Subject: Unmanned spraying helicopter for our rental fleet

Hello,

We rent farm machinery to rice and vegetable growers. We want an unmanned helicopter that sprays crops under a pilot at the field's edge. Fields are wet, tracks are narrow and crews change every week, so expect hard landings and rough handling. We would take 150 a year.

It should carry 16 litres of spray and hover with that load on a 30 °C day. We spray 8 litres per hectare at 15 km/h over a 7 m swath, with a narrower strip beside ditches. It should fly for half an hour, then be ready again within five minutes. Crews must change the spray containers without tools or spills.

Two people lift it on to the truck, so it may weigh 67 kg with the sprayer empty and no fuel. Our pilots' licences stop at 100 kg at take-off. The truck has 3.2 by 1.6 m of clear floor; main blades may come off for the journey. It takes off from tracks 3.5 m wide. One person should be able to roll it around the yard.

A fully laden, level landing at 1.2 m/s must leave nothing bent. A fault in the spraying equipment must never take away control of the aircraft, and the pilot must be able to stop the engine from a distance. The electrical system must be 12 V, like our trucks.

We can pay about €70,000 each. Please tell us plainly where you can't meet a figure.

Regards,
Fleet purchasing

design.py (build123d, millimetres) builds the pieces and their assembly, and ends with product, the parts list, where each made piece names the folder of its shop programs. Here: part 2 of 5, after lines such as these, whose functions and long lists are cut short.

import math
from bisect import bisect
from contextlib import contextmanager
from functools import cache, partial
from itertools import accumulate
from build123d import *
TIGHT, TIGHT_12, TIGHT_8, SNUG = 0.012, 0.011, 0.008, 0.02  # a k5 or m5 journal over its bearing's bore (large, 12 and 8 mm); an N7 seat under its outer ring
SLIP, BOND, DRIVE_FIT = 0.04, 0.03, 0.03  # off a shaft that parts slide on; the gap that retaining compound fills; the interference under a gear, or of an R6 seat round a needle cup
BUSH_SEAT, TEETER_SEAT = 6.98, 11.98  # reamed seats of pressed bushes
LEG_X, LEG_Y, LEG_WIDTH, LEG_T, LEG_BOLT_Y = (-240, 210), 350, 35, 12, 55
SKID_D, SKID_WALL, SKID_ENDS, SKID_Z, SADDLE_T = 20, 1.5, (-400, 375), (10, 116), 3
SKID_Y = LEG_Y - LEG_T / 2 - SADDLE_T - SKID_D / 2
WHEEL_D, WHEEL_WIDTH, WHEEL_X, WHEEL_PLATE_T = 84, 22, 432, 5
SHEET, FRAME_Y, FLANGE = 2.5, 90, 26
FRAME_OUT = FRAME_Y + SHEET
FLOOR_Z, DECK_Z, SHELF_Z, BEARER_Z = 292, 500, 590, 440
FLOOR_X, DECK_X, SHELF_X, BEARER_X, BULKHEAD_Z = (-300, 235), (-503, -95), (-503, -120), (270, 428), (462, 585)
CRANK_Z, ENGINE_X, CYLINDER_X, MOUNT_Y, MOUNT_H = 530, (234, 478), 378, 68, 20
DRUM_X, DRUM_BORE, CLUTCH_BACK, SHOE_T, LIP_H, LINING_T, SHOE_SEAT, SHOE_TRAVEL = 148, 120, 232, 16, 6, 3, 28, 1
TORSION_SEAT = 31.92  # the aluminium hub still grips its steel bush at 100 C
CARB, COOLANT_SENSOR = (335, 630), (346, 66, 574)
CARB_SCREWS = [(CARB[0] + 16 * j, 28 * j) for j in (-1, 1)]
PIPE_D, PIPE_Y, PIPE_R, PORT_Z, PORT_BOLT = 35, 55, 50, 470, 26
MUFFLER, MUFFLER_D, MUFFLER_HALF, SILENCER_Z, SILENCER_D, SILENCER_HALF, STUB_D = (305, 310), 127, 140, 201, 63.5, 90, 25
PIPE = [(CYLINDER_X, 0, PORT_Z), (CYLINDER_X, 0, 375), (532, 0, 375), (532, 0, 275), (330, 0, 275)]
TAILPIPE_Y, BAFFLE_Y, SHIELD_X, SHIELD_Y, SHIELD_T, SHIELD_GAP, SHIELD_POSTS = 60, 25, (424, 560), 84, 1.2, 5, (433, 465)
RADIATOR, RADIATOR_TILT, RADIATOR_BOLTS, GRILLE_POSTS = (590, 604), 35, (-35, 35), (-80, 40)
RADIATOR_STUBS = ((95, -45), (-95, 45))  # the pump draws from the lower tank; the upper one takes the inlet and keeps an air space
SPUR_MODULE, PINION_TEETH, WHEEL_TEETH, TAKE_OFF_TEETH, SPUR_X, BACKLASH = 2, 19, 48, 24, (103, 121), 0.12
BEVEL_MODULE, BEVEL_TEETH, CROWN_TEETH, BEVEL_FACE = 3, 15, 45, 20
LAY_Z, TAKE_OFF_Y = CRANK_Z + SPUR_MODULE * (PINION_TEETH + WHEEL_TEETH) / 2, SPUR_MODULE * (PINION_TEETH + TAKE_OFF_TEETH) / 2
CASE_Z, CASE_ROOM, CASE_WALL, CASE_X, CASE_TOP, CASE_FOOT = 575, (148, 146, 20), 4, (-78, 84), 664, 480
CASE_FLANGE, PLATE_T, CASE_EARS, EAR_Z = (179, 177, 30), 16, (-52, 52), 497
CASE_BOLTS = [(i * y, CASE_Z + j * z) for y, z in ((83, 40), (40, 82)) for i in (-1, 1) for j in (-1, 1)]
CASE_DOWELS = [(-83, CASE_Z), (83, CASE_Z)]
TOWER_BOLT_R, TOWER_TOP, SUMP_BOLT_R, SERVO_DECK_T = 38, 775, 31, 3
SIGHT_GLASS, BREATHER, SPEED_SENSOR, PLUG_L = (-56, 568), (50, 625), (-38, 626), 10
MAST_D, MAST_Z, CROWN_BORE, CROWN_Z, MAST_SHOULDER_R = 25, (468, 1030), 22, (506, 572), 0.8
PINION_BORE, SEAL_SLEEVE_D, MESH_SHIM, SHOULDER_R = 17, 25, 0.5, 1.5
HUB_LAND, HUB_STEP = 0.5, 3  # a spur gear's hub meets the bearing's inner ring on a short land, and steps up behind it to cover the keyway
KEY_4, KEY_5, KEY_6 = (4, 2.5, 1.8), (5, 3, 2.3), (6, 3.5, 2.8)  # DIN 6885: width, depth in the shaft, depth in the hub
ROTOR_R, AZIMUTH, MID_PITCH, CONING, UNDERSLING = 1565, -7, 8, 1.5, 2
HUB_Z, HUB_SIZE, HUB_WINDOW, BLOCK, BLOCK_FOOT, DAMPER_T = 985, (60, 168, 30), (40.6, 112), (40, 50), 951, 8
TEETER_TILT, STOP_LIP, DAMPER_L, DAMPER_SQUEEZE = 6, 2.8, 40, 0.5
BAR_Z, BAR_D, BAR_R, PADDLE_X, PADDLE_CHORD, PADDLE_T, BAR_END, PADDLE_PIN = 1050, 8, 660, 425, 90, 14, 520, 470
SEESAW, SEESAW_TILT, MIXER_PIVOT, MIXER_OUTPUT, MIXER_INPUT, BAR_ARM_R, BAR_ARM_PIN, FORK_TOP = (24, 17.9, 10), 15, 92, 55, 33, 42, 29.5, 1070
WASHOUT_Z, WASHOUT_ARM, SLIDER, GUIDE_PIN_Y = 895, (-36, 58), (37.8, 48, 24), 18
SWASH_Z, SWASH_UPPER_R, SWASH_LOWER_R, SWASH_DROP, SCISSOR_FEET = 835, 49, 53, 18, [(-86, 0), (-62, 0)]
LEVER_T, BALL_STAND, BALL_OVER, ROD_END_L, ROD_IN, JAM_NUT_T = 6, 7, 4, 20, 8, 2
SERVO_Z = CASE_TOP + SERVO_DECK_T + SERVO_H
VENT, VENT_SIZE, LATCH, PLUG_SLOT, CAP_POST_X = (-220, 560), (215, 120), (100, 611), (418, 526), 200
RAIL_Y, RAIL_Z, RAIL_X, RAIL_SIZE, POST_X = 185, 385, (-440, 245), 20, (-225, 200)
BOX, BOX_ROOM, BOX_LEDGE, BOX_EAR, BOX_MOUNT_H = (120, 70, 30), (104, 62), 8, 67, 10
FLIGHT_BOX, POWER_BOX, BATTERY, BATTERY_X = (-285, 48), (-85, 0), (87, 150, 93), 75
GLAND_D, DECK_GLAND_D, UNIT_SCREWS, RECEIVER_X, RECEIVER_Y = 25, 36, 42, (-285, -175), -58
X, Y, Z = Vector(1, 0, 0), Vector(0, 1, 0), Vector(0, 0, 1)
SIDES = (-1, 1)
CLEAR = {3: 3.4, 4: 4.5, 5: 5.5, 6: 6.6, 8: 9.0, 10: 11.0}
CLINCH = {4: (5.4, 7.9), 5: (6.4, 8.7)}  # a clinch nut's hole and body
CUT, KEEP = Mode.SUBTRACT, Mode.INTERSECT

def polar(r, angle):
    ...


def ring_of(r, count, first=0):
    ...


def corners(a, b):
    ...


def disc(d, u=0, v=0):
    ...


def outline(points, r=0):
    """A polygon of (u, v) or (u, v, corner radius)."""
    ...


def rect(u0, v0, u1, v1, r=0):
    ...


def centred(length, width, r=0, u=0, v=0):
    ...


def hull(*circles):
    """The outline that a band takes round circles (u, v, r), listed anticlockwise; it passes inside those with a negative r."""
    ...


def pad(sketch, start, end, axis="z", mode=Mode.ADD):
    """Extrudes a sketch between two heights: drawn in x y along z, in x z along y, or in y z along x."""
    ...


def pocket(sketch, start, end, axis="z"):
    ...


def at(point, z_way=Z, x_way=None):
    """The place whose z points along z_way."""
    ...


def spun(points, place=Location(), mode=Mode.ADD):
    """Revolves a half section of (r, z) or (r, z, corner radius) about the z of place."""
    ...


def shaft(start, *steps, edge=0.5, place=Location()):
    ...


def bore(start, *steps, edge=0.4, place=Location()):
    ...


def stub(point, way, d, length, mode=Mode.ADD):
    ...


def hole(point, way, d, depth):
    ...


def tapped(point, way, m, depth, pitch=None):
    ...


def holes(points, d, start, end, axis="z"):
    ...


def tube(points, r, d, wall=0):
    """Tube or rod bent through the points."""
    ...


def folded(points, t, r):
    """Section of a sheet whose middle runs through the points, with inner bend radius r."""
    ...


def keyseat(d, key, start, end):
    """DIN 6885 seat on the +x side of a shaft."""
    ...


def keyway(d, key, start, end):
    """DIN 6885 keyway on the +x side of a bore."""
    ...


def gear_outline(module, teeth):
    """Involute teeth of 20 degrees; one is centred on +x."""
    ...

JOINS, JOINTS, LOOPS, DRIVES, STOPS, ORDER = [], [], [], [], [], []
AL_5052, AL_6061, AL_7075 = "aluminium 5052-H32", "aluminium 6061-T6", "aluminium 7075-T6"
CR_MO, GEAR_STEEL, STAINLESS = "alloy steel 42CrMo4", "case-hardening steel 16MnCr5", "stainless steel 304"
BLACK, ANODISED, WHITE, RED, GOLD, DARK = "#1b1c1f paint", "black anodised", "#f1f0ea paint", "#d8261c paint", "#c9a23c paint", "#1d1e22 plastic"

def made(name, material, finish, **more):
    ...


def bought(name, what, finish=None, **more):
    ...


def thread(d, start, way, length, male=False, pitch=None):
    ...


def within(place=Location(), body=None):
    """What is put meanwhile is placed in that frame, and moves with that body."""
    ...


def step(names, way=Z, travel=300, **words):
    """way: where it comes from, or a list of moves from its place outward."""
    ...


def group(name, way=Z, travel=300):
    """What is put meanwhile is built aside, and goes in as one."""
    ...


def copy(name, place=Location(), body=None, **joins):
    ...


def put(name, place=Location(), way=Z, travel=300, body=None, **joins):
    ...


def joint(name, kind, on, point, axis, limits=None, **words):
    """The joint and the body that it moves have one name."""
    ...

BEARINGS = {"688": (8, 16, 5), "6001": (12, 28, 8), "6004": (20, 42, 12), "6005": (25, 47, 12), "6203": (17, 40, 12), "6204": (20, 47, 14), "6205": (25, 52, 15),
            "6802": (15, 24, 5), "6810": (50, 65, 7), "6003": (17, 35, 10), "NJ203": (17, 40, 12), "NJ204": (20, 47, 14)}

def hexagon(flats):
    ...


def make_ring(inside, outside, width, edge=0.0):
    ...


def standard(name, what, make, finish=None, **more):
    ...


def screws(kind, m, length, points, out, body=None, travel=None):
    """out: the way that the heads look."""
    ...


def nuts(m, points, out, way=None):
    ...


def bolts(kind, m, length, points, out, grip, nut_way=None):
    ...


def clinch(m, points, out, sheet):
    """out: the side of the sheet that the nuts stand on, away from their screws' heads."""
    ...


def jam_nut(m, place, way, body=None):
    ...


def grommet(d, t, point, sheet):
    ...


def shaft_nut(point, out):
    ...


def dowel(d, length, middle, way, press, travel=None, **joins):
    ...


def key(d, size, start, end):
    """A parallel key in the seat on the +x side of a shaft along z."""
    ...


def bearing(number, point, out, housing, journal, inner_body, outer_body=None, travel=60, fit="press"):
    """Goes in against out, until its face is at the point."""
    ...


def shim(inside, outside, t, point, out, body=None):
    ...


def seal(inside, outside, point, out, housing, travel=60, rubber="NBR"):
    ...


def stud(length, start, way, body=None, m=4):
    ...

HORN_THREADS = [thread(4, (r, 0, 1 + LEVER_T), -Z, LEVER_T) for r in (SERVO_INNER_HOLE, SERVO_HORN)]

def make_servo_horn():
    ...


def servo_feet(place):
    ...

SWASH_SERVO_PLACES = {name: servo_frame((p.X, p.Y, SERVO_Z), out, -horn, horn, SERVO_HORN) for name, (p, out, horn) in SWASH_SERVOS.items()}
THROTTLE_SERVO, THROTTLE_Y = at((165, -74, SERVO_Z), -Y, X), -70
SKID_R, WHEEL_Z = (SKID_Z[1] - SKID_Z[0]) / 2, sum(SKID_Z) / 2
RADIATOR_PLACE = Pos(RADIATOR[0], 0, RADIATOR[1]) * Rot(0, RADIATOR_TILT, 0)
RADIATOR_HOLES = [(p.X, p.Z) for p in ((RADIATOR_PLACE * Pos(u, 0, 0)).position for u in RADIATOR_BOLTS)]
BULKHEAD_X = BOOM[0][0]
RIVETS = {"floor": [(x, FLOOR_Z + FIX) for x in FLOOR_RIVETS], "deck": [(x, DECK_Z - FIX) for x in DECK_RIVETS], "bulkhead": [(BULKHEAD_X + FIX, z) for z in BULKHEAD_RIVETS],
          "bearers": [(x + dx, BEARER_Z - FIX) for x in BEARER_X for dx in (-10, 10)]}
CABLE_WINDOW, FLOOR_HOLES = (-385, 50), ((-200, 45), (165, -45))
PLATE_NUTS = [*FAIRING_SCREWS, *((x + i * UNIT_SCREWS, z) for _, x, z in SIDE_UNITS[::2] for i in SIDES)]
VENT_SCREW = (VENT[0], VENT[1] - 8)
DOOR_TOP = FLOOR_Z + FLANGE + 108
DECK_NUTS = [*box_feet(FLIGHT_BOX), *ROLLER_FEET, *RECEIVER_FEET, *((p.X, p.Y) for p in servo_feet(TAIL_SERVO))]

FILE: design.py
@made("Skid clamp", AL_5052, ANODISED)
def make_skid_clamp():
    with BuildPart() as clamp:
        pad(hull((0, -1, 9), (13, 8, 4), (0, 26, 5), (-13, 8, 4)), 0, SHEET)
        hole((0, 0, 0), Z, CLEAR[6], SHEET)
    return clamp.part


@made("Wheel bracket", AL_6061, GOLD)
def make_wheel_bracket():
    loop = SKID_ENDS[1] - SKID_R - WHEEL_X
    with BuildPart() as bracket:
        pad(outline([(-70, -36), (14, -8, 7), (14, 8, 7), (-70, 36)]), 0, WHEEL_PLATE_T)
        pocket(disc(2 * SKID_R + SKID_D + 0.1, loop), 0, WHEEL_PLATE_T)
        pocket(rect(-80, -40, -55, 40), 0, WHEEL_PLATE_T)
        hole((0, 0, 0), Z, 6, WHEEL_PLATE_T)
    return bracket.part


@bought("Wheel", "solid rubber wheel 84 x 22, bore 8", "#2a2b2e plastic", grams=110)
def make_wheel():
    side = WHEEL_WIDTH / 2
    half = [(4.05, side + 1), (9, side + 1), (10, side - 5), (27, side - 5), (29, side), (WHEEL_D / 2, side, 8)]
    with BuildPart() as wheel:
        spun([*half, *((p[0], -p[1], *p[2:]) for p in half[::-1])])
    return wheel.part


@made("Cross post", AL_6061, ANODISED)
def make_cross_post():  # it carries the tanks' moment from side to side
    return make_post(CROSS_POST_D, 2 * FRAME_Y, 8)


@bought("Edge trim", "self-adhesive rubber U edge trim for 2.5 mm sheet, 80 long", "black rubber", material="rubber EPDM")
def make_edge_trim():  # it keeps the battery's leads off the door's edge
    with BuildPart() as trim:
        pad(rect(-SHEET / 2 - 1.2, -1.5, SHEET / 2 + 1.2, 6, 0.5), -40, 40, "x")
        pocket(rect(-SHEET / 2, 0, SHEET / 2, 6), -40, 40, "x")
    return trim.part


@bought("Clinch stud", "flush-head self-clinching stud M5 x 12", "zinc steel", material="cold-heading steel C10C", threads=[thread(5, (0, 0, SHEET), Z, 12 - SHEET, True)])
def make_clinch_stud():  # its head sinks flush into the sheet
    return make_ring(0, 5, 12)


def side_plate(side):
    out = Y * side
    with group("left side plate" if side > 0 else "right side plate", out):
        plate = put("Side plate", Pos(0, side * FRAME_Y - SHEET * (side < 0), 0))
        for m, points in ((4, PLATE_NUTS), (5, [VENT_SCREW])):
            clinch(m, [(x, side * FRAME_Y, z) for x, z in points], -out, plate)
        put("Edge trim", Pos(BATTERY_X, side * (FRAME_Y + SHEET / 2), DOOR_TOP), -Z, 12, glue=plate)
        put("Clinch stud", at((LATCH[0], side * FRAME_Y, LATCH[1]), out), -out, 20, press=plate)
        put("Latch post", at((LATCH[0], side * FRAME_OUT, LATCH[1]), out), out, 60)


def build_frame():
    side_plate(-1)
    with group("rear deck", Y):
        deck = put("Rear deck", Pos(0, 0, DECK_Z))
        clinch(4, [(*p, DECK_Z - SHEET) for p in DECK_NUTS], -Z, deck)
        grommet(DECK_GLAND_D, SHEET, (*CABLE_WINDOW, DECK_Z - SHEET), deck)
    put("Bulkhead", at((BULKHEAD_X, 0, 0), X, -Z), Y)
    step([copy("Engine bearer", Pos(x, 0, BEARER_Z)) for x in BEARER_X], Y)
    step([copy("Cross post", at((x, -FRAME_Y, RAIL_Z), Y)) for x in POST_X], Y)
    side_plate(1)
    for side in SIDES:
        out = Y * side
        step([copy("Rivet", at((x, side * FRAME_OUT, z), out)) for points in RIVETS.values() for x, z in points], out, 20)
        for x in POST_X:
            stud(30, (x, side * (FRAME_Y - 14), RAIL_Z), out, m=8)
        step([copy("Sprayer post", at((x, side * FRAME_OUT, RAIL_Z), out)) for x in POST_X], out, 60)


def build_landing_gear():
    for x in LEG_X:
        put("Leg bow", Pos(x, 0, 0), -Z)
        bolts("button", 6, 25, [(x, j * LEG_BOLT_Y, FLOOR_Z - LEG_T) for j in SIDES], -Z, LEG_T + SHEET)
    for side, name in zip(SIDES, ("right wheel", "left wheel")):
        out, inner, outer = Y * side, side * (LEG_Y - LEG_T / 2), side * (LEG_Y + LEG_T / 2)
        spots = [(x, z) for x in LEG_X for z in SKID_Z]
        step([copy("Skid saddle", at((x, inner, z), -out)) for x, z in spots], -out, 40)
        with group(f"{name} skid", -out, 100):
            skid = put("Skid", Pos(0, side * SKID_Y, 0))
            put("Wheel bracket", at((WHEEL_X, side * (SKID_Y - WHEEL_PLATE_T / 2), WHEEL_Z), out, X), X, 100, weld=skid)
        step([copy("Skid clamp", at((x, outer, z), out, -X * side * (1 if z == SKID_Z[0] else -1))) for x, z in spots], out, 40)
        bolts("button", 6, 50, [(x, outer + side * SHEET, z) for x, z in spots], out, SHEET + LEG_T + SADDLE_T + SKID_D)
        with within(at((WHEEL_X, side * (SKID_Y - WHEEL_PLATE_T / 2), WHEEL_Z), -out)):
            put("Wheel", Pos(0, 0, WHEEL_WIDTH / 2 + 1.5), Z, 60, name)
            put("Wheel axle", Location(), Z, 50)
            jam_nut(6, at((0, 0, -WHEEL_PLATE_T), -Z), -Z)
            joint(name, "hinge", "frame", (0, 0, WHEEL_WIDTH / 2), Z)


# ---------------------------------------------------------------- main gearbox

# Oil stands at the sight glass, where the crown wheel and the spur wheel dip. Joint faces and plugs are sealed with liquid gasket

PLATE_X = CASE_X[1] + PLATE_T
COVER_WALL_X = SPUR_X[1] + 3
LAY_PHASE, TAKE_OFF_PHASE = 180 / WHEEL_TEETH, 270 / TAKE_OFF_TEETH
BEVEL_SEAT, BEVEL_KEY, WHEEL_KEY, CROWN_KEY, TAKE_OFF_KEY = (48, 74), (50, 70), (102, 122), (508, 564), (105, 119)
JACKING_HOLES = [(0, CASE_Z + j * 82) for j in SIDES]
TAKE_OFF_X = (-100, COVER_WALL_X + 8)


def case_section(wall):
    return centred(CASE_ROOM[0] + 2 * wall, CASE_ROOM[1] + 2 * wall, CASE_ROOM[2] + wall, 0, CASE_Z)


def case_flange():
    return centred(*CASE_FLANGE, 0, CASE_Z)


def seat(point, way, d, depth):
    """A bearing seat with its lead-in."""
    spun([(0, 0), (d / 2 + 0.4, 0), (d / 2, 0.4), (d / 2, depth), (0, depth)], at(point, way), CUT)


def case_outside(stock=0):
    with BuildPart() as case:
        pad(case_section(CASE_WALL), *CASE_X, "x")
        pad(case_flange(), CASE_X[1] - 8, CASE_X[1] + stock, "x")
        pad(disc(2 * TOWER_BOLT_R + 14), CASE_Z, CASE_TOP + stock)
        pad(disc(2 * SUMP_BOLT_R + 14), CASE_FOOT - stock, CASE_Z)
        flange_back = next(f for f in case.faces().filter_by(Plane.YZ) if abs(f.center().X - CASE_X[1] + 8) < 0.01)
        boss_roots = [e for e in case.edges().filter_by(GeomType.CIRCLE) if e.is_closed and CASE_FOOT < e.arc_center.Z < CASE_TOP]
        fillet([*flange_back.inner_wires()[0].edges(), *boss_roots], 2)
        for x in CASE_EARS:
            pad(disc(18, x, EAR_Z), -FRAME_Y, FRAME_Y, "y")
    return case.part


def case_room():
    with BuildPart() as room:
        pad(case_section(0), CASE_X[0] + CASE_WALL, CASE_X[1] + 40, "x")
        fillet(room.faces().sort_by(Axis.X)[0].edges(), 2)
        pocket(disc(38, TAKE_OFF_Y, CRANK_Z), CASE_X[0], CASE_X[0] + 18, "x")
        pad(disc(22, TAKE_OFF_Y, CRANK_Z), CASE_X[0], CASE_X[0] + 18, "x")
    return room.part


@made("Gear case", "aluminium A356", "aluminium")
def make_gear_case():
    with BuildPart() as case:
        add(case_outside())
        add(case_room(), mode=CUT)
        seat((0, 0, CASE_TOP), -Z, 56, 20)
        seat((0, 0, CASE_FOOT), Z, 47, 18)
        hole((0, 0, CASE_FOOT), Z, 40, 30)
        seat((CASE_X[0], TAKE_OFF_Y, CRANK_Z), X, 28, 15)
        for p in ring_of(TOWER_BOLT_R, 6, 30):
            tapped((*p, CASE_TOP), -Z, 5, 10)
        for p in ring_of(SUMP_BOLT_R, 4, 45):
            tapped((*p, CASE_FOOT), Z, 5, 10)
        for x in CASE_EARS:
            for side in SIDES:
                tapped((x, side * FRAME_Y, EAR_Z), -Y * side, 8, 15)
        holes(CASE_BOLTS, 5, CASE_X[1] - 8, CASE_X[1], "x")
        holes(CASE_DOWELS, 4.02, CASE_X[1] - 8, CASE_X[1], "x")
    return case.part


@made("Bearing plate", AL_6061, "aluminium")
def make_bearing_plate():
    with BuildPart() as plate:
        pad(case_flange(), CASE_X[1], PLATE_X, "x")
        for window in (rect(-70, 508, -32, 640, 14), rect(32, 556, 70, 640, 14), disc(20, TAKE_OFF_Y, CRANK_Z), disc(41, 0, LAY_Z), disc(32, 0, CRANK_Z)):
            pocket(window, CASE_X[1], PLATE_X, "x")
        seat((CASE_X[1], 0, LAY_Z), X, 47 - SNUG, 14)
        seat((PLATE_X, 0, CRANK_Z), -X, 40 - SNUG, 12)
        holes(CASE_BOLTS, CLEAR[5], CASE_X[1], PLATE_X, "x")
        holes(CASE_DOWELS, 3.98, CASE_X[1], PLATE_X, "x")
    return plate.part


@made("Gear cover", AL_6061, "aluminium")
def make_gear_cover():
    wall = COVER_WALL_X
    with BuildPart() as cover:
        pad(case_flange(), PLATE_X, PLATE_X + 8, "x")
        pad(case_section(CASE_WALL), PLATE_X, wall + 5, "x")
        pad(hull((0, CRANK_Z, 29), (TAKE_OFF_Y, CRANK_Z, 19), (0, LAY_Z, 25)), wall, wall + 15, "x")
        pad(disc(46, 0, CRANK_Z), wall, wall + 22, "x")
        for p in (SIGHT_GLASS, BREATHER, SPEED_SENSOR):
            pad(disc(22, *p), wall, wall + PLUG_L, "x")
        pocket(case_section(0), PLATE_X, wall, "x")
        for y, z, d, depth, relief in ((0, CRANK_Z, 47, 14, 0), (0, LAY_Z, 40, 12, 30), (TAKE_OFF_Y, CRANK_Z, 28, 8, 20)):
            seat((wall, y, z), X, d - SNUG, depth)
            if relief:
                hole((wall, y, z), X, relief, depth + 1)
        seat((wall + 22, 0, CRANK_Z), -X, 35, 8)
        holes([SIGHT_GLASS, BREATHER, SPEED_SENSOR], 10, wall, wall + PLUG_L, "x")
        holes(CASE_BOLTS, CLEAR[5], PLATE_X, PLATE_X + 8, "x")
        holes(CASE_DOWELS, 4.02, PLATE_X, PLATE_X + 8, "x")
        holes(JACKING_HOLES, 5, PLATE_X, PLATE_X + 8, "x")
    return cover.part


@made("Mast tower", AL_6061, "aluminium")
def make_mast_tower():
    foot = CASE_TOP + SERVO_DECK_T
    with BuildPart() as tower:
        shaft(CASE_TOP - 10, (55.96, foot), (2 * TOWER_BOLT_R + 12, foot + 6), (60, TOWER_TOP))
        bore(CASE_TOP - 10, (47 - SNUG, CASE_TOP + 2), (44, TOWER_TOP - 22), (52 - SNUG, TOWER_TOP))
        holes(ring_of(TOWER_BOLT_R, 6, 30), CLEAR[5], foot, foot + 6)
    return tower.part


@made("Sump cap", AL_6061, "aluminium")
def make_sump_cap():
    with BuildPart() as cap:
        shaft(-15 - PLUG_L, (46, -6), (2 * SUMP_BOLT_R + 14, 0), (46.9, 4))
        bore(-15 - PLUG_L, (10, -15), (38, 4), edge=0)
        holes(ring_of(SUMP_BOLT_R, 4, 45), CLEAR[5], -6, 0)
    return cap.part


MAST_JOURNAL = CASE_FOOT + 4.5
TOWER_JOURNALS = ((CASE_TOP - 12, CASE_TOP + 4), (TOWER_TOP - 24, TOWER_TOP + 1))


def journal_profile(start, end):
    """A k5 journal with a lead-in from the eased shaft at each end."""
    return [((MAST_D - SLIP) / 2, start - 2), ((MAST_D + TIGHT) / 2, start), ((MAST_D + TIGHT) / 2, end), ((MAST_D - SLIP) / 2, end + 2)]


def mast_blank(d=MAST_D - SLIP):
    stock = (d - MAST_D + SLIP) / 2
    with BuildPart() as blank:
        shaft(MAST_Z[0], (16, MAST_JOURNAL - 3), (13.6, MAST_JOURNAL), (20 + TIGHT, CROWN_Z[0] + 1), (CROWN_BORE, CROWN_Z[1] + 1))
        shaft(CROWN_Z[1], (d, MAST_Z[1]), edge=0.5 + stock)
        shaft(CROWN_Z[1], (d, LAY_Z), edge=0.1 + stock)  # the shoulder's edge is only broken, which leaves the crown wheel a face outside the radius
        root_fillet(CROWN_BORE, CROWN_Z[1], -1, MAST_SHOULDER_R)
    return blank.part


@made("Mast", CR_MO, "blackened steel")
def make_mast():
    with BuildPart() as mast:
        add(mast_blank())
        for start, end in TOWER_JOURNALS:
            spun([(0, start - 2), *journal_profile(start, end), (0, end + 2)])
        keyseat(CROWN_BORE, KEY_6, *CROWN_KEY)
        spun([(0, MAST_Z[0]), (1.45, MAST_Z[0]), (0, MAST_Z[0] + 2.5)], mode=CUT)  # centre hole
        holes([(0, HUB_Z)], 10.03, -MAST_D, MAST_D, "x")
        holes([(0, BLOCK_FOOT + 60)], CLEAR[6], -MAST_D, MAST_D, "x")
        holes([(0, CASE_FOOT - 6)], 2.98, -10, 10, "x")
    return mast.part


@made("Mast spacer", "steel C45", "blackened steel")
def make_mast_spacer():
    return make_ring(20.1, 27, CROWN_Z[0] - CASE_FOOT - 18 - MESH_SHIM, 0.4)


@made("Seal sleeve", "steel C45", "steel")
def make_seal_sleeve():  # hardened and plunge-ground for the seal's lip, and bonded oil-tight on the shaft
    return make_ring(20.05, SEAL_SLEEVE_D, DRUM_X - COVER_WALL_X - 14, 0.4)


def bevel_teeth(teeth, mates, shift, first):
    """Straight teeth round z, pointing to the apex at the origin; the gear lies below it."""
    cone, m = math.atan2(teeth, mates), BEVEL_MODULE
    reach, virtual = m * math.hypot(teeth, mates) / 2, m * teeth / 2 / math.cos(cone)
    roll = lambda r: math.tan(a := math.acos(min(virtual * math.cos(math.radians(20)) / r, 1))) - a
    angle = lambda h: (m * (math.pi / 2 + 0.728 * shift) - 0.4) / (2 * virtual) + roll(virtual) - roll(virtual + h)
    flank = [((virtual + h) * math.cos(angle(h)) - virtual, (virtual + h) * math.sin(angle(h))) for h in (m * (shift - 0.9), m * shift, m * (shift + 0.95))]
    flank = [(m * (shift - 1.7), flank[0][1]), *flank]
    place = lambda h, w, s: Vector(reach * math.sin(cone) + h * math.cos(cone), w, h * math.sin(cone) - reach * math.cos(cone)) * s
    ends = []
    for s in (1, 1 - BEVEL_FACE / reach):
        a, b = [place(h, -w, s) for h, w in flank], [place(h, w, s) for h, w in flank]
        ends.append(Wire([Edge.make_line(a[0], a[1]), Edge.make_three_point_arc(*a[1:]), Edge.make_line(a[3], b[3]), Edge.make_three_point_arc(*b[:0:-1]), Edge.make_line(b[1], b[0]), Edge.make_line(b[0], a[0])]))
    tooth = Solid.make_loft(ends, ruled=True)
    root = lambda s, h=m * (shift - 1.3): (place(h, 0, s).X, place(h, 0, s).Z)
    return [tooth.rotate(Axis.Z, first + 360 * k / teeth) for k in range(teeth)], root(0.99 - BEVEL_FACE / reach), root(1.005)


@bought("Crown wheel", "bevel gear module 3, 45 teeth, carburised, bore 22 with keyway and 0.8 chamfer", "steel", material=GEAR_STEEL)
def make_crown_wheel():
    teeth, toe, heel = bevel_teeth(CROWN_TEETH, BEVEL_TEETH, -0.3, 180 / CROWN_TEETH - AZIMUTH)
    r, (foot, top) = CROWN_BORE / 2 + 0.01, (z - LAY_Z for z in CROWN_Z)
    with BuildPart() as crown:
        spun([(r, foot), (18, foot), (18, top - 8, 4), (heel[0] - 2, top - 8), heel, toe, (toe[0] - 2, top), (r + MAST_SHOULDER_R, top), (r, top - MAST_SHOULDER_R)])
        add(teeth)
        keyway(CROWN_BORE, KEY_6, foot, top)
    return crown.part


@bought("Bevel pinion", "bevel gear module 3, 15 teeth, carburised, bore 17 with keyway", "steel", material=GEAR_STEEL)
def make_bevel_pinion():
    teeth, toe, heel = bevel_teeth(BEVEL_TEETH, CROWN_TEETH, 0.3, 180 + LAY_PHASE)
    r, lead_in, (front, back) = PINION_BORE / 2, SHOULDER_R + 0.2, BEVEL_SEAT
    with BuildPart() as pinion:
        spun([(r, lead_in - back), (r + lead_in, -back), (16, -back), heel, toe, (toe[0] - 1, 0.3 - front), (r, 0.3 - front)])
        add(teeth)
        keyway(PINION_BORE, KEY_5, -back, -40)
    return pinion.part


def root_fillet(d, z, way, radius=SHOULDER_R):
    """The radius between a journal and the shoulder at z; the journal runs that way (1 or -1) from it."""
    r = d / 2
    spun([(0, z), (r + radius + 0.01, z), (r, z, radius), (r, z + way * (radius + 0.01)), (0, z + way * (radius + 0.01))])


# diameter, from, to
LAY_JOURNALS = ((PINION_BORE + DRIVE_FIT, *BEVEL_SEAT), (20 + TIGHT, CASE_X[1] - MESH_SHIM, COVER_WALL_X - 0.3), (17 + TIGHT, COVER_WALL_X - 0.3, COVER_WALL_X + 12))


def layshaft_blank(stock=0):
    pinion, wheel, end = ((d + stock, to) for d, _, to in LAY_JOURNALS)
    with BuildPart() as blank:
        shaft(BEVEL_SEAT[0], pinion, (26, CASE_X[1] - MESH_SHIM), wheel, end)
        root_fillet(*pinion, -1)
        tapped((0, 0, BEVEL_SEAT[0]), Z, 6, 12)
    return blank.part


@made("Layshaft", CR_MO, "steel")
def make_layshaft():  # both gears are pressed on, and keyed as well
    with BuildPart() as lay:
        add(layshaft_blank())
        keyseat(PINION_BORE, KEY_5, *BEVEL_KEY)
        keyseat(20, KEY_6, *WHEEL_KEY)
    return lay.part


def spur_blank(teeth, hub, start, d, stock=0):
    collar = hub + 2 * HUB_STEP
    with BuildPart() as blank:
        shaft(start, (hub, start + HUB_LAND), (collar, SPUR_X[0]), (SPUR_MODULE * (teeth + 2), SPUR_X[1]), (collar, COVER_WALL_X - HUB_LAND), (hub, COVER_WALL_X), edge=0)
        bore(start, (d - stock, COVER_WALL_X))
    return blank.part


def make_spur(teeth, hub, start, d, size, lighten=0):
    with BuildPart() as gear:
        add(spur_blank(teeth, hub, start, d))
        pad(gear_outline(SPUR_MODULE, teeth), start, COVER_WALL_X, mode=KEEP)
        keyway(round(d), size, start, COVER_WALL_X)
        if lighten:
            holes(ring_of(29, 6, 30), lighten, *SPUR_X)
    return gear.part


SPUR_WHEEL, TAKE_OFF_GEAR = (WHEEL_TEETH, 28, CASE_X[1] + 14, 19.98), (TAKE_OFF_TEETH, 17, PLATE_X + 1, 11.99)  # teeth, hub, where it starts, bore


@made("Spur wheel", GEAR_STEEL, "steel")
def make_spur_wheel():
    return make_spur(*SPUR_WHEEL, KEY_6, 20)


@made("Take-off gear", GEAR_STEEL, "steel")
def make_take_off_gear():
    return make_spur(*TAKE_OFF_GEAR, KEY_4)


def input_blank(stock=0):
    end = DRUM_X + 25.5
    with BuildPart() as blank:
        shaft(PLATE_X - 12, (17 + TIGHT + stock, PLATE_X), (23, SPUR_X[0]), (SPUR_MODULE * (PINION_TEETH + 2), SPUR_X[1]), (26, COVER_WALL_X), (20 + TIGHT + stock, end), (13.6, end + 3), (16, end + 9), edge=0.3)
    return blank.part


@made("Input shaft", GEAR_STEEL, "steel")
def make_input_shaft():
    with BuildPart() as pinion:
        add(input_blank())
        pad(gear_outline(SPUR_MODULE, PINION_TEETH), 0, 2 * DRUM_X, mode=KEEP)
    return pinion.part


@made("Take-off shaft", CR_MO, "steel")
def make_take_off_shaft():
    with BuildPart() as take_off:
        shaft(TAKE_OFF_X[0], (12 + TIGHT_12, TAKE_OFF_X[1]))
        keyseat(12, KEY_4, *TAKE_OFF_KEY)
    return take_off.part


def make_plug(flats, high, threaded):
    with BuildPart() as plug:
        pad(disc(10), -threaded, 0)
        pad(hexagon(flats), 0, 5)
        shaft(4, (flats - 3, high), edge=1)
    return plug.part


for name, what, high, finish in (("Sight glass", "oil sight glass M10", 7, "brass"), ("Breather", "breather plug M10", 16, "brass"), ("Drain plug", "magnetic drain plug M10", 7, "steel")):
    bought(name, what, finish, grams=15, threads=[thread(10, (0, 0, 0), -Z, PLUG_L, True)])(partial(make_plug, 16, high, PLUG_L))


bought("Speed sensor", "Hall gear-tooth sensor M10, 12 V", "stainless steel", grams=30, threads=[thread(10, (0, 0, 0), -Z, PLUG_L + 2, True)])(partial(make_plug, 14, 22, PLUG_L + 2))
bought("Coolant sensor", "coolant temperature sensor M10, NTC", "brass", grams=25, threads=[thread(10, (0, 0, 0), -Z, PLUG_L, True)])(partial(make_plug, 14, 22, PLUG_L))

DRUM_WEB, DRUM_NECK = (DRUM_X + 49, DRUM_X + 53), (46, DRUM_X + 29)
SERVO_DECK_NUTS = [(p.X, p.Y) for place in (*SWASH_SERVO_PLACES.values(), THROTTLE_SERVO) for p in servo_feet(place)] + SCISSOR_FEET


@made("Servo deck", AL_5052, ANODISED)
def make_servo_deck():
    edge = [(-95, -142), (-50, -142), (-30, -62, 15), (232, -66), (232, 20), (152, 62), (-30, 62, 15), (-50, 142), (-95, 142)]
    with BuildPart() as deck:
        pad(outline(edge, 6), 0, SERVO_DECK_T)
        holes([(0, 0)], 56.4, 0, SERVO_DECK_T)
        holes(ring_of(TOWER_BOLT_R, 6, 30) + [(CAP_POST_X, 0)], CLEAR[5], 0, SERVO_DECK_T)
        holes(SERVO_DECK_NUTS, CLINCH[4][0], 0, SERVO_DECK_T)
    return deck.part


@made("Clutch drum", "steel C45", "blackened steel")
def make_clutch_drum():  # its neck takes the crankshaft's pilot bearing, which keeps the shoes centred however the engine shakes
    with BuildPart() as drum:
        shaft(DRUM_X, (58, DRUM_WEB[0]), (DRUM_BORE + 5, CLUTCH_BACK - 2))
        pocket(disc(60) - disc(DRUM_NECK[0]), DRUM_NECK[1], DRUM_WEB[0])
        bore(DRUM_X, (46.98, DRUM_X + 14), (41.98, DRUM_X + 26), (BEARINGS["6003"][1] + 0.01, DRUM_WEB[1]), (DRUM_BORE, CLUTCH_BACK - 2), edge=0.8)
        holes(ring_of(44, 6), 22, *DRUM_WEB)
    return drum.part

@bought("Freewheel", "sprag freewheel CSK20, 20 x 47 x 14, 50 N m", "steel", grams=110)
def make_freewheel():
    return make_ring(20, 47, 14, 0.3)


def along_x(y, z, phase=0):
    """The frame of a shaft that lies along x; its own x is up, turned on by phase."""
    return at((0, y, z), X, Z) * Rot(0, 0, phase)


def build_gearbox():
    with group("gearbox"):
        case = put("Gear case")
        bearing("6001", (CASE_X[0] + 15, TAKE_OFF_Y, CRANK_Z), -X, case, "Take-off shaft-1", "take-off")
        bearing("6204", (0, 0, CASE_FOOT + 18), -Z, case, "Mast-1", "main rotor")
        put("Mast spacer", Pos(0, 0, CASE_FOOT + 18), [Z * 6, X * 200], body="main rotor")
        shim(20, 28, MESH_SHIM, (0, 0, CROWN_Z[0] - MESH_SHIM), Z, "main rotor")  # this shim and the layshaft's are chosen to set the bevel gears' mesh
        put("Crown wheel", Pos(0, 0, LAY_Z) * Rot(0, 0, AZIMUTH), [Z * 12, X * 200], body="main rotor")
        with within(Rot(0, 0, AZIMUTH), "main rotor"):
            with group("mast", Z, 250):
                mast = put("Mast")
                key(CROWN_BORE, KEY_6, *CROWN_KEY)
            shaft_nut((0, 0, CASE_FOOT + 4), -Z)
            dowel(3, 20, (0, 0, CASE_FOOT - 6), X, mast)
        put("Sump cap", Pos(0, 0, CASE_FOOT), -Z, 60)
        screws("cap", 5, 14, [(*p, CASE_FOOT - 6) for p in ring_of(SUMP_BOLT_R, 4, 45)], -Z)
        put("Drain plug", at((0, 0, CASE_FOOT - 15 - PLUG_L), -Z), -Z, 20)
        with group("gear plate", X):
            plate = put("Bearing plate")
            for y, z in CASE_DOWELS:
                dowel(4, 28, (CASE_X[1] + PLATE_T / 2, y, z), X, plate)
            bearing("NJ204", (CASE_X[1] + 14, 0, LAY_Z), -X, plate, "Layshaft-1", "layshaft")
            bearing("6203", (PLATE_X - 12, 0, CRANK_Z), X, plate, "Input shaft-1", "input shaft")
            with within(along_x(0, LAY_Z, LAY_PHASE), "layshaft"):
                shim(20, 28, MESH_SHIM, (0, 0, CASE_X[1]), -Z)
                lay = put("Layshaft", Location(), -Z, 100)
                key(PINION_BORE, KEY_5, *BEVEL_KEY)
                put("Bevel pinion", Rot(180, 0, 0), -Z, 60, press=lay)
                shim(6, 20, 2, (0, 0, BEVEL_SEAT[0] - 0.3), -Z)
                screws("cap", 6, 12, [(0, 0, BEVEL_SEAT[0] - 2.3)], -Z)
                key(20, KEY_6, *WHEEL_KEY)
                put("Spur wheel", Location(), Z, 60, press=lay)
            put("Input shaft", along_x(0, CRANK_Z), X, 60, "input shaft")
        with within(along_x(TAKE_OFF_Y, CRANK_Z, TAKE_OFF_PHASE), "take-off"), group("take-off shaft", Z, 350):
            take_off = put("Take-off shaft")
            key(12, KEY_4, *TAKE_OFF_KEY)
            put("Take-off gear", Location(), Z, 60, press=take_off)
        with group("gear cover", X, 120):
            cover = put("Gear cover")
            for number, y, z, journal, body in (("6204", 0, CRANK_Z, "Input shaft-1", "input shaft"), ("NJ203", 0, LAY_Z, "Layshaft-1", "layshaft"), ("6001", TAKE_OFF_Y, CRANK_Z, take_off, "take-off")):
                bearing(number, (COVER_WALL_X + BEARINGS[number][2], y, z), -X, cover, journal, body)
            seal(25, 35, (COVER_WALL_X + 15, 0, CRANK_Z), X, cover, rubber="FKM")  # its lip runs at engine speed
            step([copy(name, at((COVER_WALL_X + PLUG_L, *p), X)) for name, p in (("Sight glass", SIGHT_GLASS), ("Breather", BREATHER), ("Speed sensor", SPEED_SENSOR))], X, 30)
        screws("cap", 5, 30, [(PLATE_X + 8, y, z) for y, z in CASE_BOLTS], X)
        seal(12, 28, (CASE_X[0] + 7, TAKE_OFF_Y, CRANK_Z), -X, case)  # only now: until here a sleeve backs the inner ring behind it
        with within(along_x(0, CRANK_Z), "input shaft"):
            put("Seal sleeve", Pos(0, 0, COVER_WALL_X + 14), Z, 80, glue="Input shaft-1")
            with group("clutch drum", Z, 100):
                drum = put("Clutch drum")
                put(standard("Drum bearing", "BEARING 6004", partial(make_ring, *BEARINGS["6004"], 0.3)), Pos(0, 0, DRUM_X + 14), -Z, 60, press=[drum, "Input shaft-1"])
                put("Freewheel", Pos(0, 0, DRUM_X), -Z, 60, press=[drum, "Input shaft-1"])
            shaft_nut((0, 0, DRUM_X + 26), Z)
        with group("servo deck", Z, 450):
            deck = put("Servo deck", Pos(0, 0, CASE_TOP))
            clinch(4, [(*p, CASE_TOP) for p in SERVO_DECK_NUTS], -Z, deck)
            put("Cap post", Pos(CAP_POST_X, 0, CASE_TOP + SERVO_DECK_T))
            screws("cap", 5, 12, [(CAP_POST_X, 0, CASE_TOP)], -Z)
        with group("mast tower", Z, 450):
            tower = put("Mast tower")
            bearing("6005", (0, 0, CASE_TOP + 2), -Z, tower, mast, "main rotor")
        screws("cap", 5, 18, [(*p, CASE_TOP + SERVO_DECK_T + 6) for p in ring_of(TOWER_BOLT_R, 6, 30)], Z)
        bearing("6205", (0, 0, TOWER_TOP - 22), Z, tower, mast, "main rotor", travel=320)
        seal(25, 52, (0, 0, TOWER_TOP - 7), Z, tower, 320)
        put("Scissor bracket", Location(), Z, 400)
        screws("cap", 4, 8, [(*p, CASE_TOP + SERVO_DECK_T + SHEET) for p in SCISSOR_FEET], Z)
    for side in SIDES:
        screws("button", 8, 16, [(x, side * FRAME_OUT, EAR_Z) for x in CASE_EARS], Y * side)
    joint("main rotor", "hinge", "frame", (0, 0, TOWER_TOP - 14), -Z)
    for name, y, z in (("layshaft", 0, LAY_Z), ("input shaft", 0, CRANK_Z), ("take-off", TAKE_OFF_Y, CRANK_Z)):
        joint(name, "hinge", "frame", (COVER_WALL_X + 4, y, z), X)


# ---------------------------------------------------------------- engine, clutch, exhaust and cooling

ENGINE = "two-stroke flat twin petrol engine, 246 cc, 15.4 kW, water-cooled, with starter motor, generator and water pump"
ENGINE_FOOT = BEARER_Z + MOUNT_H
CRANK_END = CLUTCH_BACK - 4 - SHOE_T - LIP_H
PILOT_SHIM, PILOT_D, PILOT_L = 2, *BEARINGS["6003"][::2]
PILOT_END = CRANK_END - 0.2 - SHEET - PILOT_SHIM - PILOT_L
PORT_BOLTS = [(CYLINDER_X, side * PIPE_Y + j * PORT_BOLT) for side in SIDES for j in SIDES]
MOUNTS = [(x, j * MOUNT_Y) for x in BEARER_X for j in SIDES]
INTAKE_Z, CRANK_WEBS = CRANK_Z + 66, (CYLINDER_X - 62, CYLINDER_X + 18)


@bought("Engine", ENGINE, "aluminium", grams=12400, threads=[thread(6, (x, y, PORT_Z), Z, 14) for x, y in PORT_BOLTS] + [thread(6, (*p, INTAKE_Z), -Z, 14) for p in CARB_SCREWS]
        + [thread(10, COOLANT_SENSOR, -Z, 12)])
def make_engine():
    rear, front = ENGINE_X
    with BuildPart() as engine:
        shaft(rear, (70, rear + 10), (104, front - 46), (108, front), edge=3, place=along_x(0, CRANK_Z))
        pad(centred(60, 76, 10, CARB[0]), CRANK_Z, INTAKE_Z)
        for side in SIDES:
            with_cylinder = at((CYLINDER_X - 22 - 10 * side, 0, CRANK_Z), Y * side, X)
            extrude(with_cylinder * Pos(0, 0, 30) * centred(92, 88, 22), 96)
            shaft(120, (90, 140), (76, 152), (22, 160), edge=3, place=with_cylinder)
            for u, v in corners(31, 29):
                shaft(120, (13, 146), edge=1, place=with_cylinder * Pos(u, v, 0))
            pad(centred(44, 68, 10, CYLINDER_X, side * PIPE_Y), PORT_Z, CRANK_Z)
            stub((CYLINDER_X - 22, side * 110, CRANK_Z), Z, 16, 62)
        for x, y in MOUNTS:
            pad(hull((x, y, 13), (x, y / 3, 15)), ENGINE_FOOT, ENGINE_FOOT + 10)
            pad(centred(14, 34, 4, x, y / 2), ENGINE_FOOT, CRANK_Z - 20)
        shaft(rear + 14, (50, rear + 74), edge=3, place=along_x(52, CRANK_Z + 58))
        shaft(front - 44, (44, front), edge=3, place=along_x(-50, CRANK_Z + 46))
        holes(MOUNTS, CLEAR[8], ENGINE_FOOT, ENGINE_FOOT + 10)
        holes(PORT_BOLTS, 6, PORT_Z, PORT_Z + 14)
        holes([(CYLINDER_X, side * PIPE_Y) for side in SIDES], PIPE_D - 4, PORT_Z, PORT_Z + 20)
        holes(CARB_SCREWS, 6, INTAKE_Z - 14, INTAKE_Z)
        hole(COOLANT_SENSOR, -Z, 10, 12)
        bore(rear, (28.1, CRANK_WEBS[0] - 0.1), (84, CRANK_WEBS[1] + 0.1), (28.1, CRANK_WEBS[1] + 41), edge=0, place=along_x(0, CRANK_Z))
    return engine.part


@bought("Crankshaft", ENGINE, "steel", grams=2100, threads=[thread(8, (0, 0, PILOT_END + 0.3), Z, 18)])
def make_crankshaft():
    with BuildPart() as crank:
        shaft(PILOT_END + 0.3, (PILOT_D + TIGHT, CRANK_END + 0.5), (20, CLUTCH_BACK), (28, CRANK_WEBS[0]), (80, CRANK_WEBS[0] + 16), (30, CRANK_WEBS[1] - 16), (80, CRANK_WEBS[1]), (28, CRANK_WEBS[1] + 40))
        pocket(rect(8.52, -10, 11, 10), CRANK_END, CLUTCH_BACK)
        hole((0, 0, PILOT_END), Z, 8, 18.3)
    return crank.part


@bought("Plug cap", "spark plug cap, 90 degrees, 5 kilohm", "black rubber", grams=45, material="silicone")
def make_plug_cap():
    with BuildPart() as cap:
        shaft(152, (28, 174), edge=2)
        stub((0, 0, 165), X, 17, 78)
        hole((0, 0, 152), Z, 21.3, 8)
    return cap.part


CARBURETTOR = "diaphragm carburettor, 30 mm, with air filter box"


@bought("Carburettor", CARBURETTOR, "#3a3c40 plastic", grams=750)
def make_carburettor():
    with BuildPart() as carb:
        pad(centred(46, 74, 10, CARB[0]), INTAKE_Z, INTAKE_Z + 6)
        pad(centred(44, 42, 8, CARB[0]), INTAKE_Z, CARB[1] + 30)
        stub((CARB[0], 0, CARB[1]), -Y, 18, -THROTTLE_Y)
        stub((CARB[0], 0, CARB[1] + 12), X, 34, 40)
        pad(outline([(370, 606), (468, 606), (468, 672), (430, 700), (370, 700)], 12), -62, 62, "y")
        holes(CARB_SCREWS, CLEAR[6], INTAKE_Z, INTAKE_Z + 6)
        hole((CARB[0], THROTTLE_Y, CARB[1]), Y, 8.06, 10)
    return carb.part


bought("Throttle lever", CARBURETTOR, "zinc steel", grams=20, threads=HORN_THREADS)(make_servo_horn)


def make_rubber_mount(d, high, m, stud_length, depth):
    with BuildPart() as mount:
        spun([(0, -stud_length), (m / 2, -stud_length), (m / 2, 0), (d / 2, 0), (d / 2, 2), (0.42 * d, high / 2, 0.3 * high), (d / 2, high - 2), (d / 2, high), (0, high)])
        hole((0, 0, high), -Z, m, depth)
    return mount.part


for name, size, grams in (("Engine mount", (30, MOUNT_H, 8, 21, 11), 45), ("Box mount", (12, BOX_MOUNT_H, 4, 6, 6), 5)):
    bought(name, f"rubber-metal mount {size[0]} x {size[1]}, M{size[2]} stud and socket", "black rubber", grams=grams,
           threads=[thread(size[2], (0, 0, 0), -Z, size[3], True), thread(size[2], (0, 0, size[1]), -Z, size[4])])(partial(make_rubber_mount, *size))


@made("Clutch hub", AL_7075, "aluminium")
def make_clutch_hub():
    with BuildPart() as hub:
        pad(disc(96), 0, 4)
        pad(star(SHOE_SEAT - SHOE_TRAVEL, (0, 120, 240), 42, 10, 3.3), 4, 4 + SHOE_T)
        pad(disc(44), 4, 4.2 + SHOE_T + LIP_H)
        seat((0, 0, 4.2 + SHOE_T + LIP_H), -Z, TORSION_SEAT, 40)
    return hub.part


def star(r, angles, reach, width, fillet=4.2):
    """A disc with square-ended arms, filleted at their roots."""
    root = math.sqrt((r + fillet) ** 2 - (width / 2 + fillet) ** 2)
    arms, edges = [], []
    for a in angles:
        turn = lambda u, v: Vector(u, v).rotate(Axis.Z, a)
        arms.append([turn(root, -width / 2 - fillet) * (r / (r + fillet)), turn(root, -width / 2), turn(reach, -width / 2), turn(reach, width / 2), turn(root, width / 2), turn(root, width / 2 + fillet) * (r / (r + fillet)), turn(-1, 0)])
    for p, q in zip(arms, arms[1:] + arms[:1]):
        edges += [Edge.make_tangent_arc(p[1], p[6], p[0]), *(Edge.make_line(p[k], p[k + 1]) for k in (1, 2, 3)), Edge.make_tangent_arc(p[4], p[6], p[5]), Edge.make_tangent_arc(p[5], Z.cross(p[5]), q[0])]
    return Face(Wire(edges))


def sector(inner, outer, half):
    return Face(Wire([Edge.make_three_point_arc(polar(outer, -half), (outer, 0), polar(outer, half)), Edge.make_line(polar(outer, half), polar(inner, half)),
                      Edge.make_three_point_arc(polar(inner, half), (inner, 0), polar(inner, -half)), Edge.make_line(polar(inner, -half), polar(outer, -half))]))


@made("Clutch shoe", AL_7075, "aluminium")
def make_clutch_shoe():
    with BuildPart() as shoe:
        pad(sector(SHOE_SEAT, DRUM_BORE / 2 - LINING_T, 54), 0, SHOE_T)
        pad(sector(SHOE_SEAT, 35, 54), SHOE_T, SHOE_T + LIP_H)
        pocket(outline([(20, -15), (31.5, -5.1), (46, -5.1, 3.3), (46, 5.1, 3.3), (31.5, 5.1), (20, 15)]), 0, SHOE_T + LIP_H)
        holes([polar(46, j * a) for a in (22, 42) for j in SIDES], 14, 0, SHOE_T)
    return shoe.part


@bought("Clutch lining", "moulded friction lining, 3 x 16, curved", "#5a4634 plastic", material="bakelite")
def make_clutch_lining():
    with BuildPart() as lining:
        pad(sector(DRUM_BORE / 2 - LINING_T, DRUM_BORE / 2, 50), 0, SHOE_T)
    return lining.part


@bought("Garter spring", "garter spring 5.6 x 70, wire 1.4, pulls 130 N when stretched from 62", "steel", grams=22)
def make_garter_spring():
    with BuildPart() as spring:
        Torus(37.8, 2.8)
    return spring.part


@made("Shoe retainer", AL_5052, "aluminium")
def make_shoe_retainer():
    return make_ring(PILOT_D + 0.2, 88, SHEET)


@bought("Torsion bush", "rubber-metal torsion bush 20 x 32 x 26 with flat, 60 N m", "steel", grams=60)
def make_torsion_bush():
    with BuildPart() as bush:
        shaft(0, (32, CLUTCH_BACK - CRANK_END + 0.2), edge=0.3)
        pocket(disc(20.02) - rect(8.54, -10, 11, 10), 0, 30)
    return bush.part


@made("Exhaust pipe", STAINLESS, BLACK)
def make_exhaust_pipe():
    with BuildPart() as pipe:
        tube(PIPE, PIPE_R, PIPE_D, 1.5)
    return pipe.part


@made("Exhaust flange", STAINLESS, BLACK)
def make_exhaust_flange():
    with BuildPart() as flange:
        pad(hull((0, -PORT_BOLT, 7.5), (0, 0, 23), (0, PORT_BOLT, 7.5), (0, 0, 23)), 0, 5)
        holes([(0, 0)], PIPE_D + 0.2, 0, 5)
        holes([(0, j * PORT_BOLT) for j in SIDES], CLEAR[6], 0, 5)
    return flange.part


@made("Muffler shell", STAINLESS, BLACK)
def make_muffler_shell():
    with BuildPart() as shell:
        pad(disc(MUFFLER_D) - disc(MUFFLER_D - 2.4), -MUFFLER_HALF, MUFFLER_HALF, "y")
        holes([(j * PIPE_Y, PIPE[-1][2] - MUFFLER[1]) for j in SIDES], PIPE_D + 0.2, 0, MUFFLER_D, "x")
        holes([(0, 0)], STUB_D, -MUFFLER_D, 0)
    return shell.part


MUFFLER_DISH = [(0, -16), (36, -16, 40), (MUFFLER_D / 2 - 1.2, -6, 6), (MUFFLER_D / 2 - 1.2, 8)]


def muffler_dish(wall):
    return [(0, MUFFLER_DISH[0][1] + wall), *inset(MUFFLER_DISH, wall, closed=False)[1:]]


@made("Muffler end", STAINLESS, BLACK)
def make_muffler_end():
    with BuildPart() as end:
        spun([*MUFFLER_DISH, *muffler_dish(1)[::-1]])
    return end.part


def inset(points, wall, closed=True):
    """The corners (u, v, radius) of the line that runs wall to the left of these."""
    out, spots = [], [Vector(p[:2]) for p in points]
    for k, p in enumerate(spots):
        a = (p - spots[k - 1]).normalized() if k or closed else (spots[1] - p).normalized()
        b = (spots[(k + 1) % len(spots)] - p).normalized() if k < len(spots) - 1 or closed else a
        mitre = Z.cross(a + b).normalized()
        q, r = p + mitre * (wall / mitre.dot(Z.cross(a))), points[k][2] if len(points[k]) > 2 else 0
        out.append((q.X, q.Y, r and r - math.copysign(1, a.cross(b).Z) * wall))
    return out


@made("Silencer shell", STAINLESS, BLACK)
def make_silencer_shell():
    with BuildPart() as shell:
        pad(disc(SILENCER_D) - disc(SILENCER_D - 2.4), -SILENCER_HALF, SILENCER_HALF, "y")
        holes([(0, 0)], STUB_D, 0, SILENCER_D)
        holes([(0, TAILPIPE_Y)], STUB_D, -SILENCER_D, 0)
    return shell.part


@made("Silencer end", STAINLESS, BLACK)
def make_silencer_end():
    return make_ring(0, SILENCER_D - 2.5, 1.5)


@made("Exhaust stub", STAINLESS, BLACK)
def make_exhaust_stub():
    return make_ring(STUB_D - 2.4, STUB_D, 40)


@made("Muffler baffle", STAINLESS, BLACK)
def make_muffler_baffle():
    with BuildPart() as baffle:
        pad(disc(MUFFLER_D - 2.6), 0, 1)
        holes(ring_of(42, 12), 10, 0, 1)
    return baffle.part


SHIELD_Z = PIPE[1][2] + PIPE_D / 2 + SHIELD_GAP
bought("Shield post", f"stainless weld spacer 10 x {SHIELD_GAP}", BLACK, material=STAINLESS)(partial(make_ring, 0, 10, SHIELD_GAP))


@made("Heat shield", STAINLESS, BLACK)
def make_heat_shield():  # it keeps the pipes' heat off the covers, with air on both sides
    with BuildPart() as shield:
        pad(folded([(-SHIELD_Y, -8), (-SHIELD_Y, SHIELD_T / 2), (SHIELD_Y, SHIELD_T / 2), (SHIELD_Y, -8)], SHIELD_T, SHIELD_T), *SHIELD_X, "x")
    return shield.part


@bought("Radiator", "brazed aluminium radiator 210 x 130 x 32 with filler, 16 mm hose stubs", BLACK, grams=1500,
        threads=[thread(6, (u, j * FRAME_Y, 0), -Y * j, 14) for u in RADIATOR_BOLTS for j in SIDES] + [thread(4, (u, 0, 16), -Z, 10) for u in GRILLE_POSTS])
def make_radiator():
    with BuildPart() as radiator:
        pad(centred(210, 130, 6), -16, 16)
        for k in range(-7, 8):
            for j in SIDES:
                pocket(centred(6, 50, 0, 11.5 * k, 33 * j), -16, 16)
        for p in RADIATOR_STUBS:
            stub((*p, 0), -Z, 16, 38)
        for j in SIDES:
            for u in RADIATOR_BOLTS:
                stub((u, j * FRAME_Y, 0), -Y * j, 16, 28)
                hole((u, j * FRAME_Y, 0), -Y * j, 6, 14)
        holes([(u, 0) for u in GRILLE_POSTS], 4, 6, 16)
    return radiator.part


def build_engine():
    joint("crankshaft", "hinge", "frame", (CYLINDER_X, 0, CRANK_Z), X)
    with group("engine", [X * 52, Z * 400]):
        step(unit := [copy("Engine"), copy("Crankshaft", along_x(0, CRANK_Z), "crankshaft")])
        step([copy("Engine mount", at((x, y, ENGINE_FOOT), -Z)) for x, y in MOUNTS], -Z, 60)
        for side in SIDES:
            nuts(8, [(x, side * MOUNT_Y, ENGINE_FOOT + 10) for x in BEARER_X], Z, [Z * 12, Y * side * 120])
        with within(along_x(0, CRANK_Z) * Pos(0, 0, CLUTCH_BACK) * Rot(180, 0, 0), "crankshaft"):
            with group("clutch hub", Z, 60):
                hub = put("Clutch hub")
                put("Torsion bush", Location(), Z, 60, press=hub)
            for k in range(3):
                with within(Rot(0, 0, 120 * k) * Pos(0, 0, 4.1), name := f"clutch shoe {k + 1}"), group(name, X, 60):
                    lining = put("Clutch lining", Location(), X, 30, glue=(shoe := put("Clutch shoe")))
                    joint(name, "slide", "crankshaft", (38, 0, SHOE_T / 2), X, [-SHOE_TRAVEL, 0], holds_by="load")
                    STOPS.extend({"joint": name, "at": end, "between": pair} for end, pair in ((-SHOE_TRAVEL, [shoe, hub]), (0, [lining, "Clutch drum-1"])))
            put("Garter spring", Pos(0, 0, 4.1 + SHOE_T + 3), Z, 30)
            put("Shoe retainer", Pos(0, 0, 4.2 + SHOE_T + LIP_H), Z, 30)
            end = CLUTCH_BACK - PILOT_END
            shim(PILOT_D, 24, PILOT_SHIM, (0, 0, end - PILOT_L - PILOT_SHIM), Z)
            put(standard("Pilot bearing", "BEARING 6003", partial(make_ring, *BEARINGS["6003"], 0.3)), Pos(0, 0, end - PILOT_L), Z, 30, press=unit[1])
            shim(8, 22, 2, (0, 0, end), Z)
            screws("button", 8, 16, [(0, 0, end + 2)], Z)
        put("Coolant sensor", Pos(*COOLANT_SENSOR), Z, 30)
        step([copy("Carburettor"), copy("Throttle lever", at((CARB[0], THROTTLE_Y, CARB[1]), -Y, THROTTLE_HORN), "throttle")])
        screws("cap", 6, 16, [(*p, INTAKE_Z + 6) for p in CARB_SCREWS], Z)
        for side in SIDES:
            put("Plug cap", at((CYLINDER_X - 22 - 10 * side, 0, CRANK_Z), Y * side, X), Y * side, 40, press=unit[0])
    screws("cap", 8, 12, [(x, y, BEARER_Z - SHEET) for x, y in MOUNTS], -Z)
    DRIVES.append({"joint": "main rotor", "by": unit, "rated": 170, "peak": 185, "speed": 830 * 6})
    with group("exhaust", -Z):
        (x, z), posts = MUFFLER, []
        shell = put("Muffler shell", Pos(x, 0, z))
        for side in SIDES:
            put("Muffler baffle", at((x, side * BAFFLE_Y, z), Y * side), Y * side, 150, weld=shell)
            put("Muffler end", at((x, side * (MUFFLER_HALF - 4), z), -Y * side), Y * side, 40, weld=shell)
            pipe = put("Exhaust pipe", Pos(0, side * PIPE_Y, 0), X, 150, weld=shell)
            put("Exhaust flange", Pos(CYLINDER_X, side * PIPE_Y, PORT_Z - 5), Z, 40, weld=pipe)
            posts += [put("Shield post", Pos(u, side * PIPE_Y, SHIELD_Z - SHIELD_GAP), Z, 20, weld=pipe) for u in SHIELD_POSTS]
        put("Heat shield", Pos(0, 0, SHIELD_Z), [Z * 20, X * 200], weld=posts)
        neck = put("Exhaust stub", Pos(x, 0, SILENCER_Z + 18), -Z, 60, weld=shell)
        with group("silencer", -Z, 60):
            silencer = put("Silencer shell", Pos(x, 0, SILENCER_Z), weld=neck)
            put("Exhaust stub", at((x, TAILPIPE_Y, SILENCER_Z - 18), -Z), -Z, 60, weld=silencer)  # it blows straight down, clear of the sprayer
            for side in SIDES:
                put("Silencer end", at((x, side * (SILENCER_HALF - 3), SILENCER_Z), Y * side), Y * side, 20, weld=silencer)
    screws("cap", 6, 16, [(x, y, PORT_Z - 5) for x, y in PORT_BOLTS], -Z)  # the flanges are sealed with exhaust paste
    put("Radiator", RADIATOR_PLACE, Plane(RADIATOR_PLACE).z_dir)
    for side in SIDES:
        screws("button", 6, 12, [(x, side * FRAME_OUT, z) for x, z in RADIATOR_HOLES], Y * side)


THROTTLE_HORN = Vector(SERVO_Z - CARB[1], 0, CARB[0] - THROTTLE_SERVO.position.X).normalized()


# ---------------------------------------------------------------- swashplate and rotor head

LINK_Y = SEESAW[1] + 1.1 + LEVER_T + BALL_STAND
CHEEK_INSIDE = BLOCK[1] / 2 - LEVER_T
# the seesaw meets this floor at the end of its tilt
FORK_FLOOR = BAR_Z - SEESAW[2] / math.cos(math.radians(SEESAW_TILT)) - BLOCK[0] / 2 * math.tan(math.radians(SEESAW_TILT))
HUB_FOOT, BLOCK_BOLT_Z, RADIUS_LINK_L = HUB_Z - HUB_SIZE[2] / 2, BLOCK_FOOT + 60, 34
DAMPER_Z = HUB_FOOT - DAMPER_T + DAMPER_SQUEEZE
RADIUS_LINK_STEP = SLIDER[0] / 2
SWASH_BALL = "spherical plain bearing GE25, 25 x 42 x 20, PTFE-lined"


@bought("Swash ball", SWASH_BALL, "steel", material="bearing steel 100Cr6")
def make_swash_ball():
    with BuildPart() as ball:
        Sphere(17.75)
        pad(disc(40) - disc(MAST_D), -10, 10, mode=KEEP)
    return ball.part


@bought("Swash ball race", SWASH_BALL, "steel", material="bearing steel 100Cr6")
def make_swash_ball_race():
    with BuildPart() as race:
        shaft(-8, (42, 8), edge=0.3)
        Sphere(17.79, mode=CUT)
    return race.part


def upper_swash_blank():
    with BuildPart() as blank:
        shaft(-SWASH_DROP - 3, (50 - BOND, 4 - SWASH_DROP), (54, -6), (2 * (SWASH_UPPER_R - BALL_STAND) + 2, 8), edge=0)
        bore(-SWASH_DROP - 3, (38, -8), (41.92, 8))
    return blank.part


@made("Upper swash ring", AL_7075, ANODISED)
def make_upper_swash_ring():
    arm = SWASH_UPPER_R - BALL_STAND
    with BuildPart() as ring:
        add(upper_swash_blank())
        pad(star(28, (0, 90, 180, 270), arm, 11), -30, 10, mode=KEEP)
        for p in ring_of(1, 4):
            tapped(Vector(p) * arm, -Vector(p), 4, 7)
    return ring.part


@made("Lower swash ring", AL_7075, ANODISED)
def make_lower_swash_ring():
    arm = SWASH_LOWER_R - BALL_STAND
    with BuildPart() as ring:
        pad(star(37.5, (0, 120, 180, 240), arm, 11), -5, 5)
        seat((0, 0, 5), -Z, 65 + BOND, 8)
        holes([(0, 0)], 60, -5, 5)
        for p in (*ring_of(1, 3), (-1, 0)):
            tapped(Vector(p) * arm, -Vector(p), 4, 7)
    return ring.part


SCISSOR_BALL = Vector(-SWASH_LOWER_R, 0, SWASH_Z - SWASH_DROP)
SCISSOR_KNUCKLE = SCISSOR_BALL + Vector(-2, RADIUS_LINK_STEP + 1.1, -60.6)
SCISSOR_ROOT = SCISSOR_KNUCKLE - Vector(WASHOUT_ARM[1], 1.1, 0)


@made("Scissor bracket", AL_5052, ANODISED)
def make_scissor_bracket():
    foot, (x, y, z) = CASE_TOP + SERVO_DECK_T, SCISSOR_ROOT
    rear, front = SCISSOR_FEET[0][0] - 8, SCISSOR_FEET[1][0] + 8
    with BuildPart() as bracket:
        pad(folded([(-8, foot + SHEET / 2), (y - SHEET / 2, foot + SHEET / 2), (y - SHEET / 2, foot + 12)], SHEET, SHEET), rear, front, "x")
        pad(outline([(rear, foot + 12), (front, foot + 12), (x + 8, z + 8, 6), (x - 11, z + 8, 6)]), y - SHEET, y, "y")
        holes([(x, z)], 4, y - SHEET, y, "y")
        holes(SCISSOR_FEET, CLEAR[4], foot, foot + SHEET)
    return bracket.part


@made("Washout slider", AL_7075, ANODISED)
def make_washout_slider():
    half = SLIDER[2] / 2
    with BuildPart() as slider:
        pad(outline([(i * x, i * y) for i in (1, -1) for x, y in ((SLIDER[0] / 2, -10), (SLIDER[0] / 2, 10), (6, SLIDER[1] / 2), (-6, SLIDER[1] / 2))], 4), -half, half)
        seat((0, 0, half), -Z, MAST_D + 0.02, SLIDER[2])
        holes([(0, j * GUIDE_PIN_Y) for j in SIDES], 4.06, -half, half)
        holes([(0, 0)], 4, -SLIDER[0], SLIDER[0], "x")
    return slider.part


def make_lever(*eyes):
    """A flat lever with the bush's bore at its origin and M4 eyes along x."""
    ends = [*((x, 0, 4.8) for x in eyes if x < 0), (0, 0, 6.5), (max(eyes), 0, 4.8)]
    with BuildPart() as arm:
        pad(hull(*ends, *ends[-2:0:-1]), 0, LEVER_T)
        holes([(0, 0)], BUSH_SEAT, 0, LEVER_T)
        holes([(x, 0) for x in eyes], 4, 0, LEVER_T)
    return arm.part


@made("Washout arm", AL_7075, ANODISED)
def make_washout_arm():
    return make_lever(*WASHOUT_ARM)


@made("Scissor arm", AL_7075, ANODISED)
def make_scissor_arm():
    return make_lever(WASHOUT_ARM[1])


@made("Mixing lever", AL_7075, ANODISED)
def make_mixing_lever():
    return make_lever(MIXER_PIVOT - MIXER_OUTPUT, MIXER_PIVOT - MIXER_INPUT)
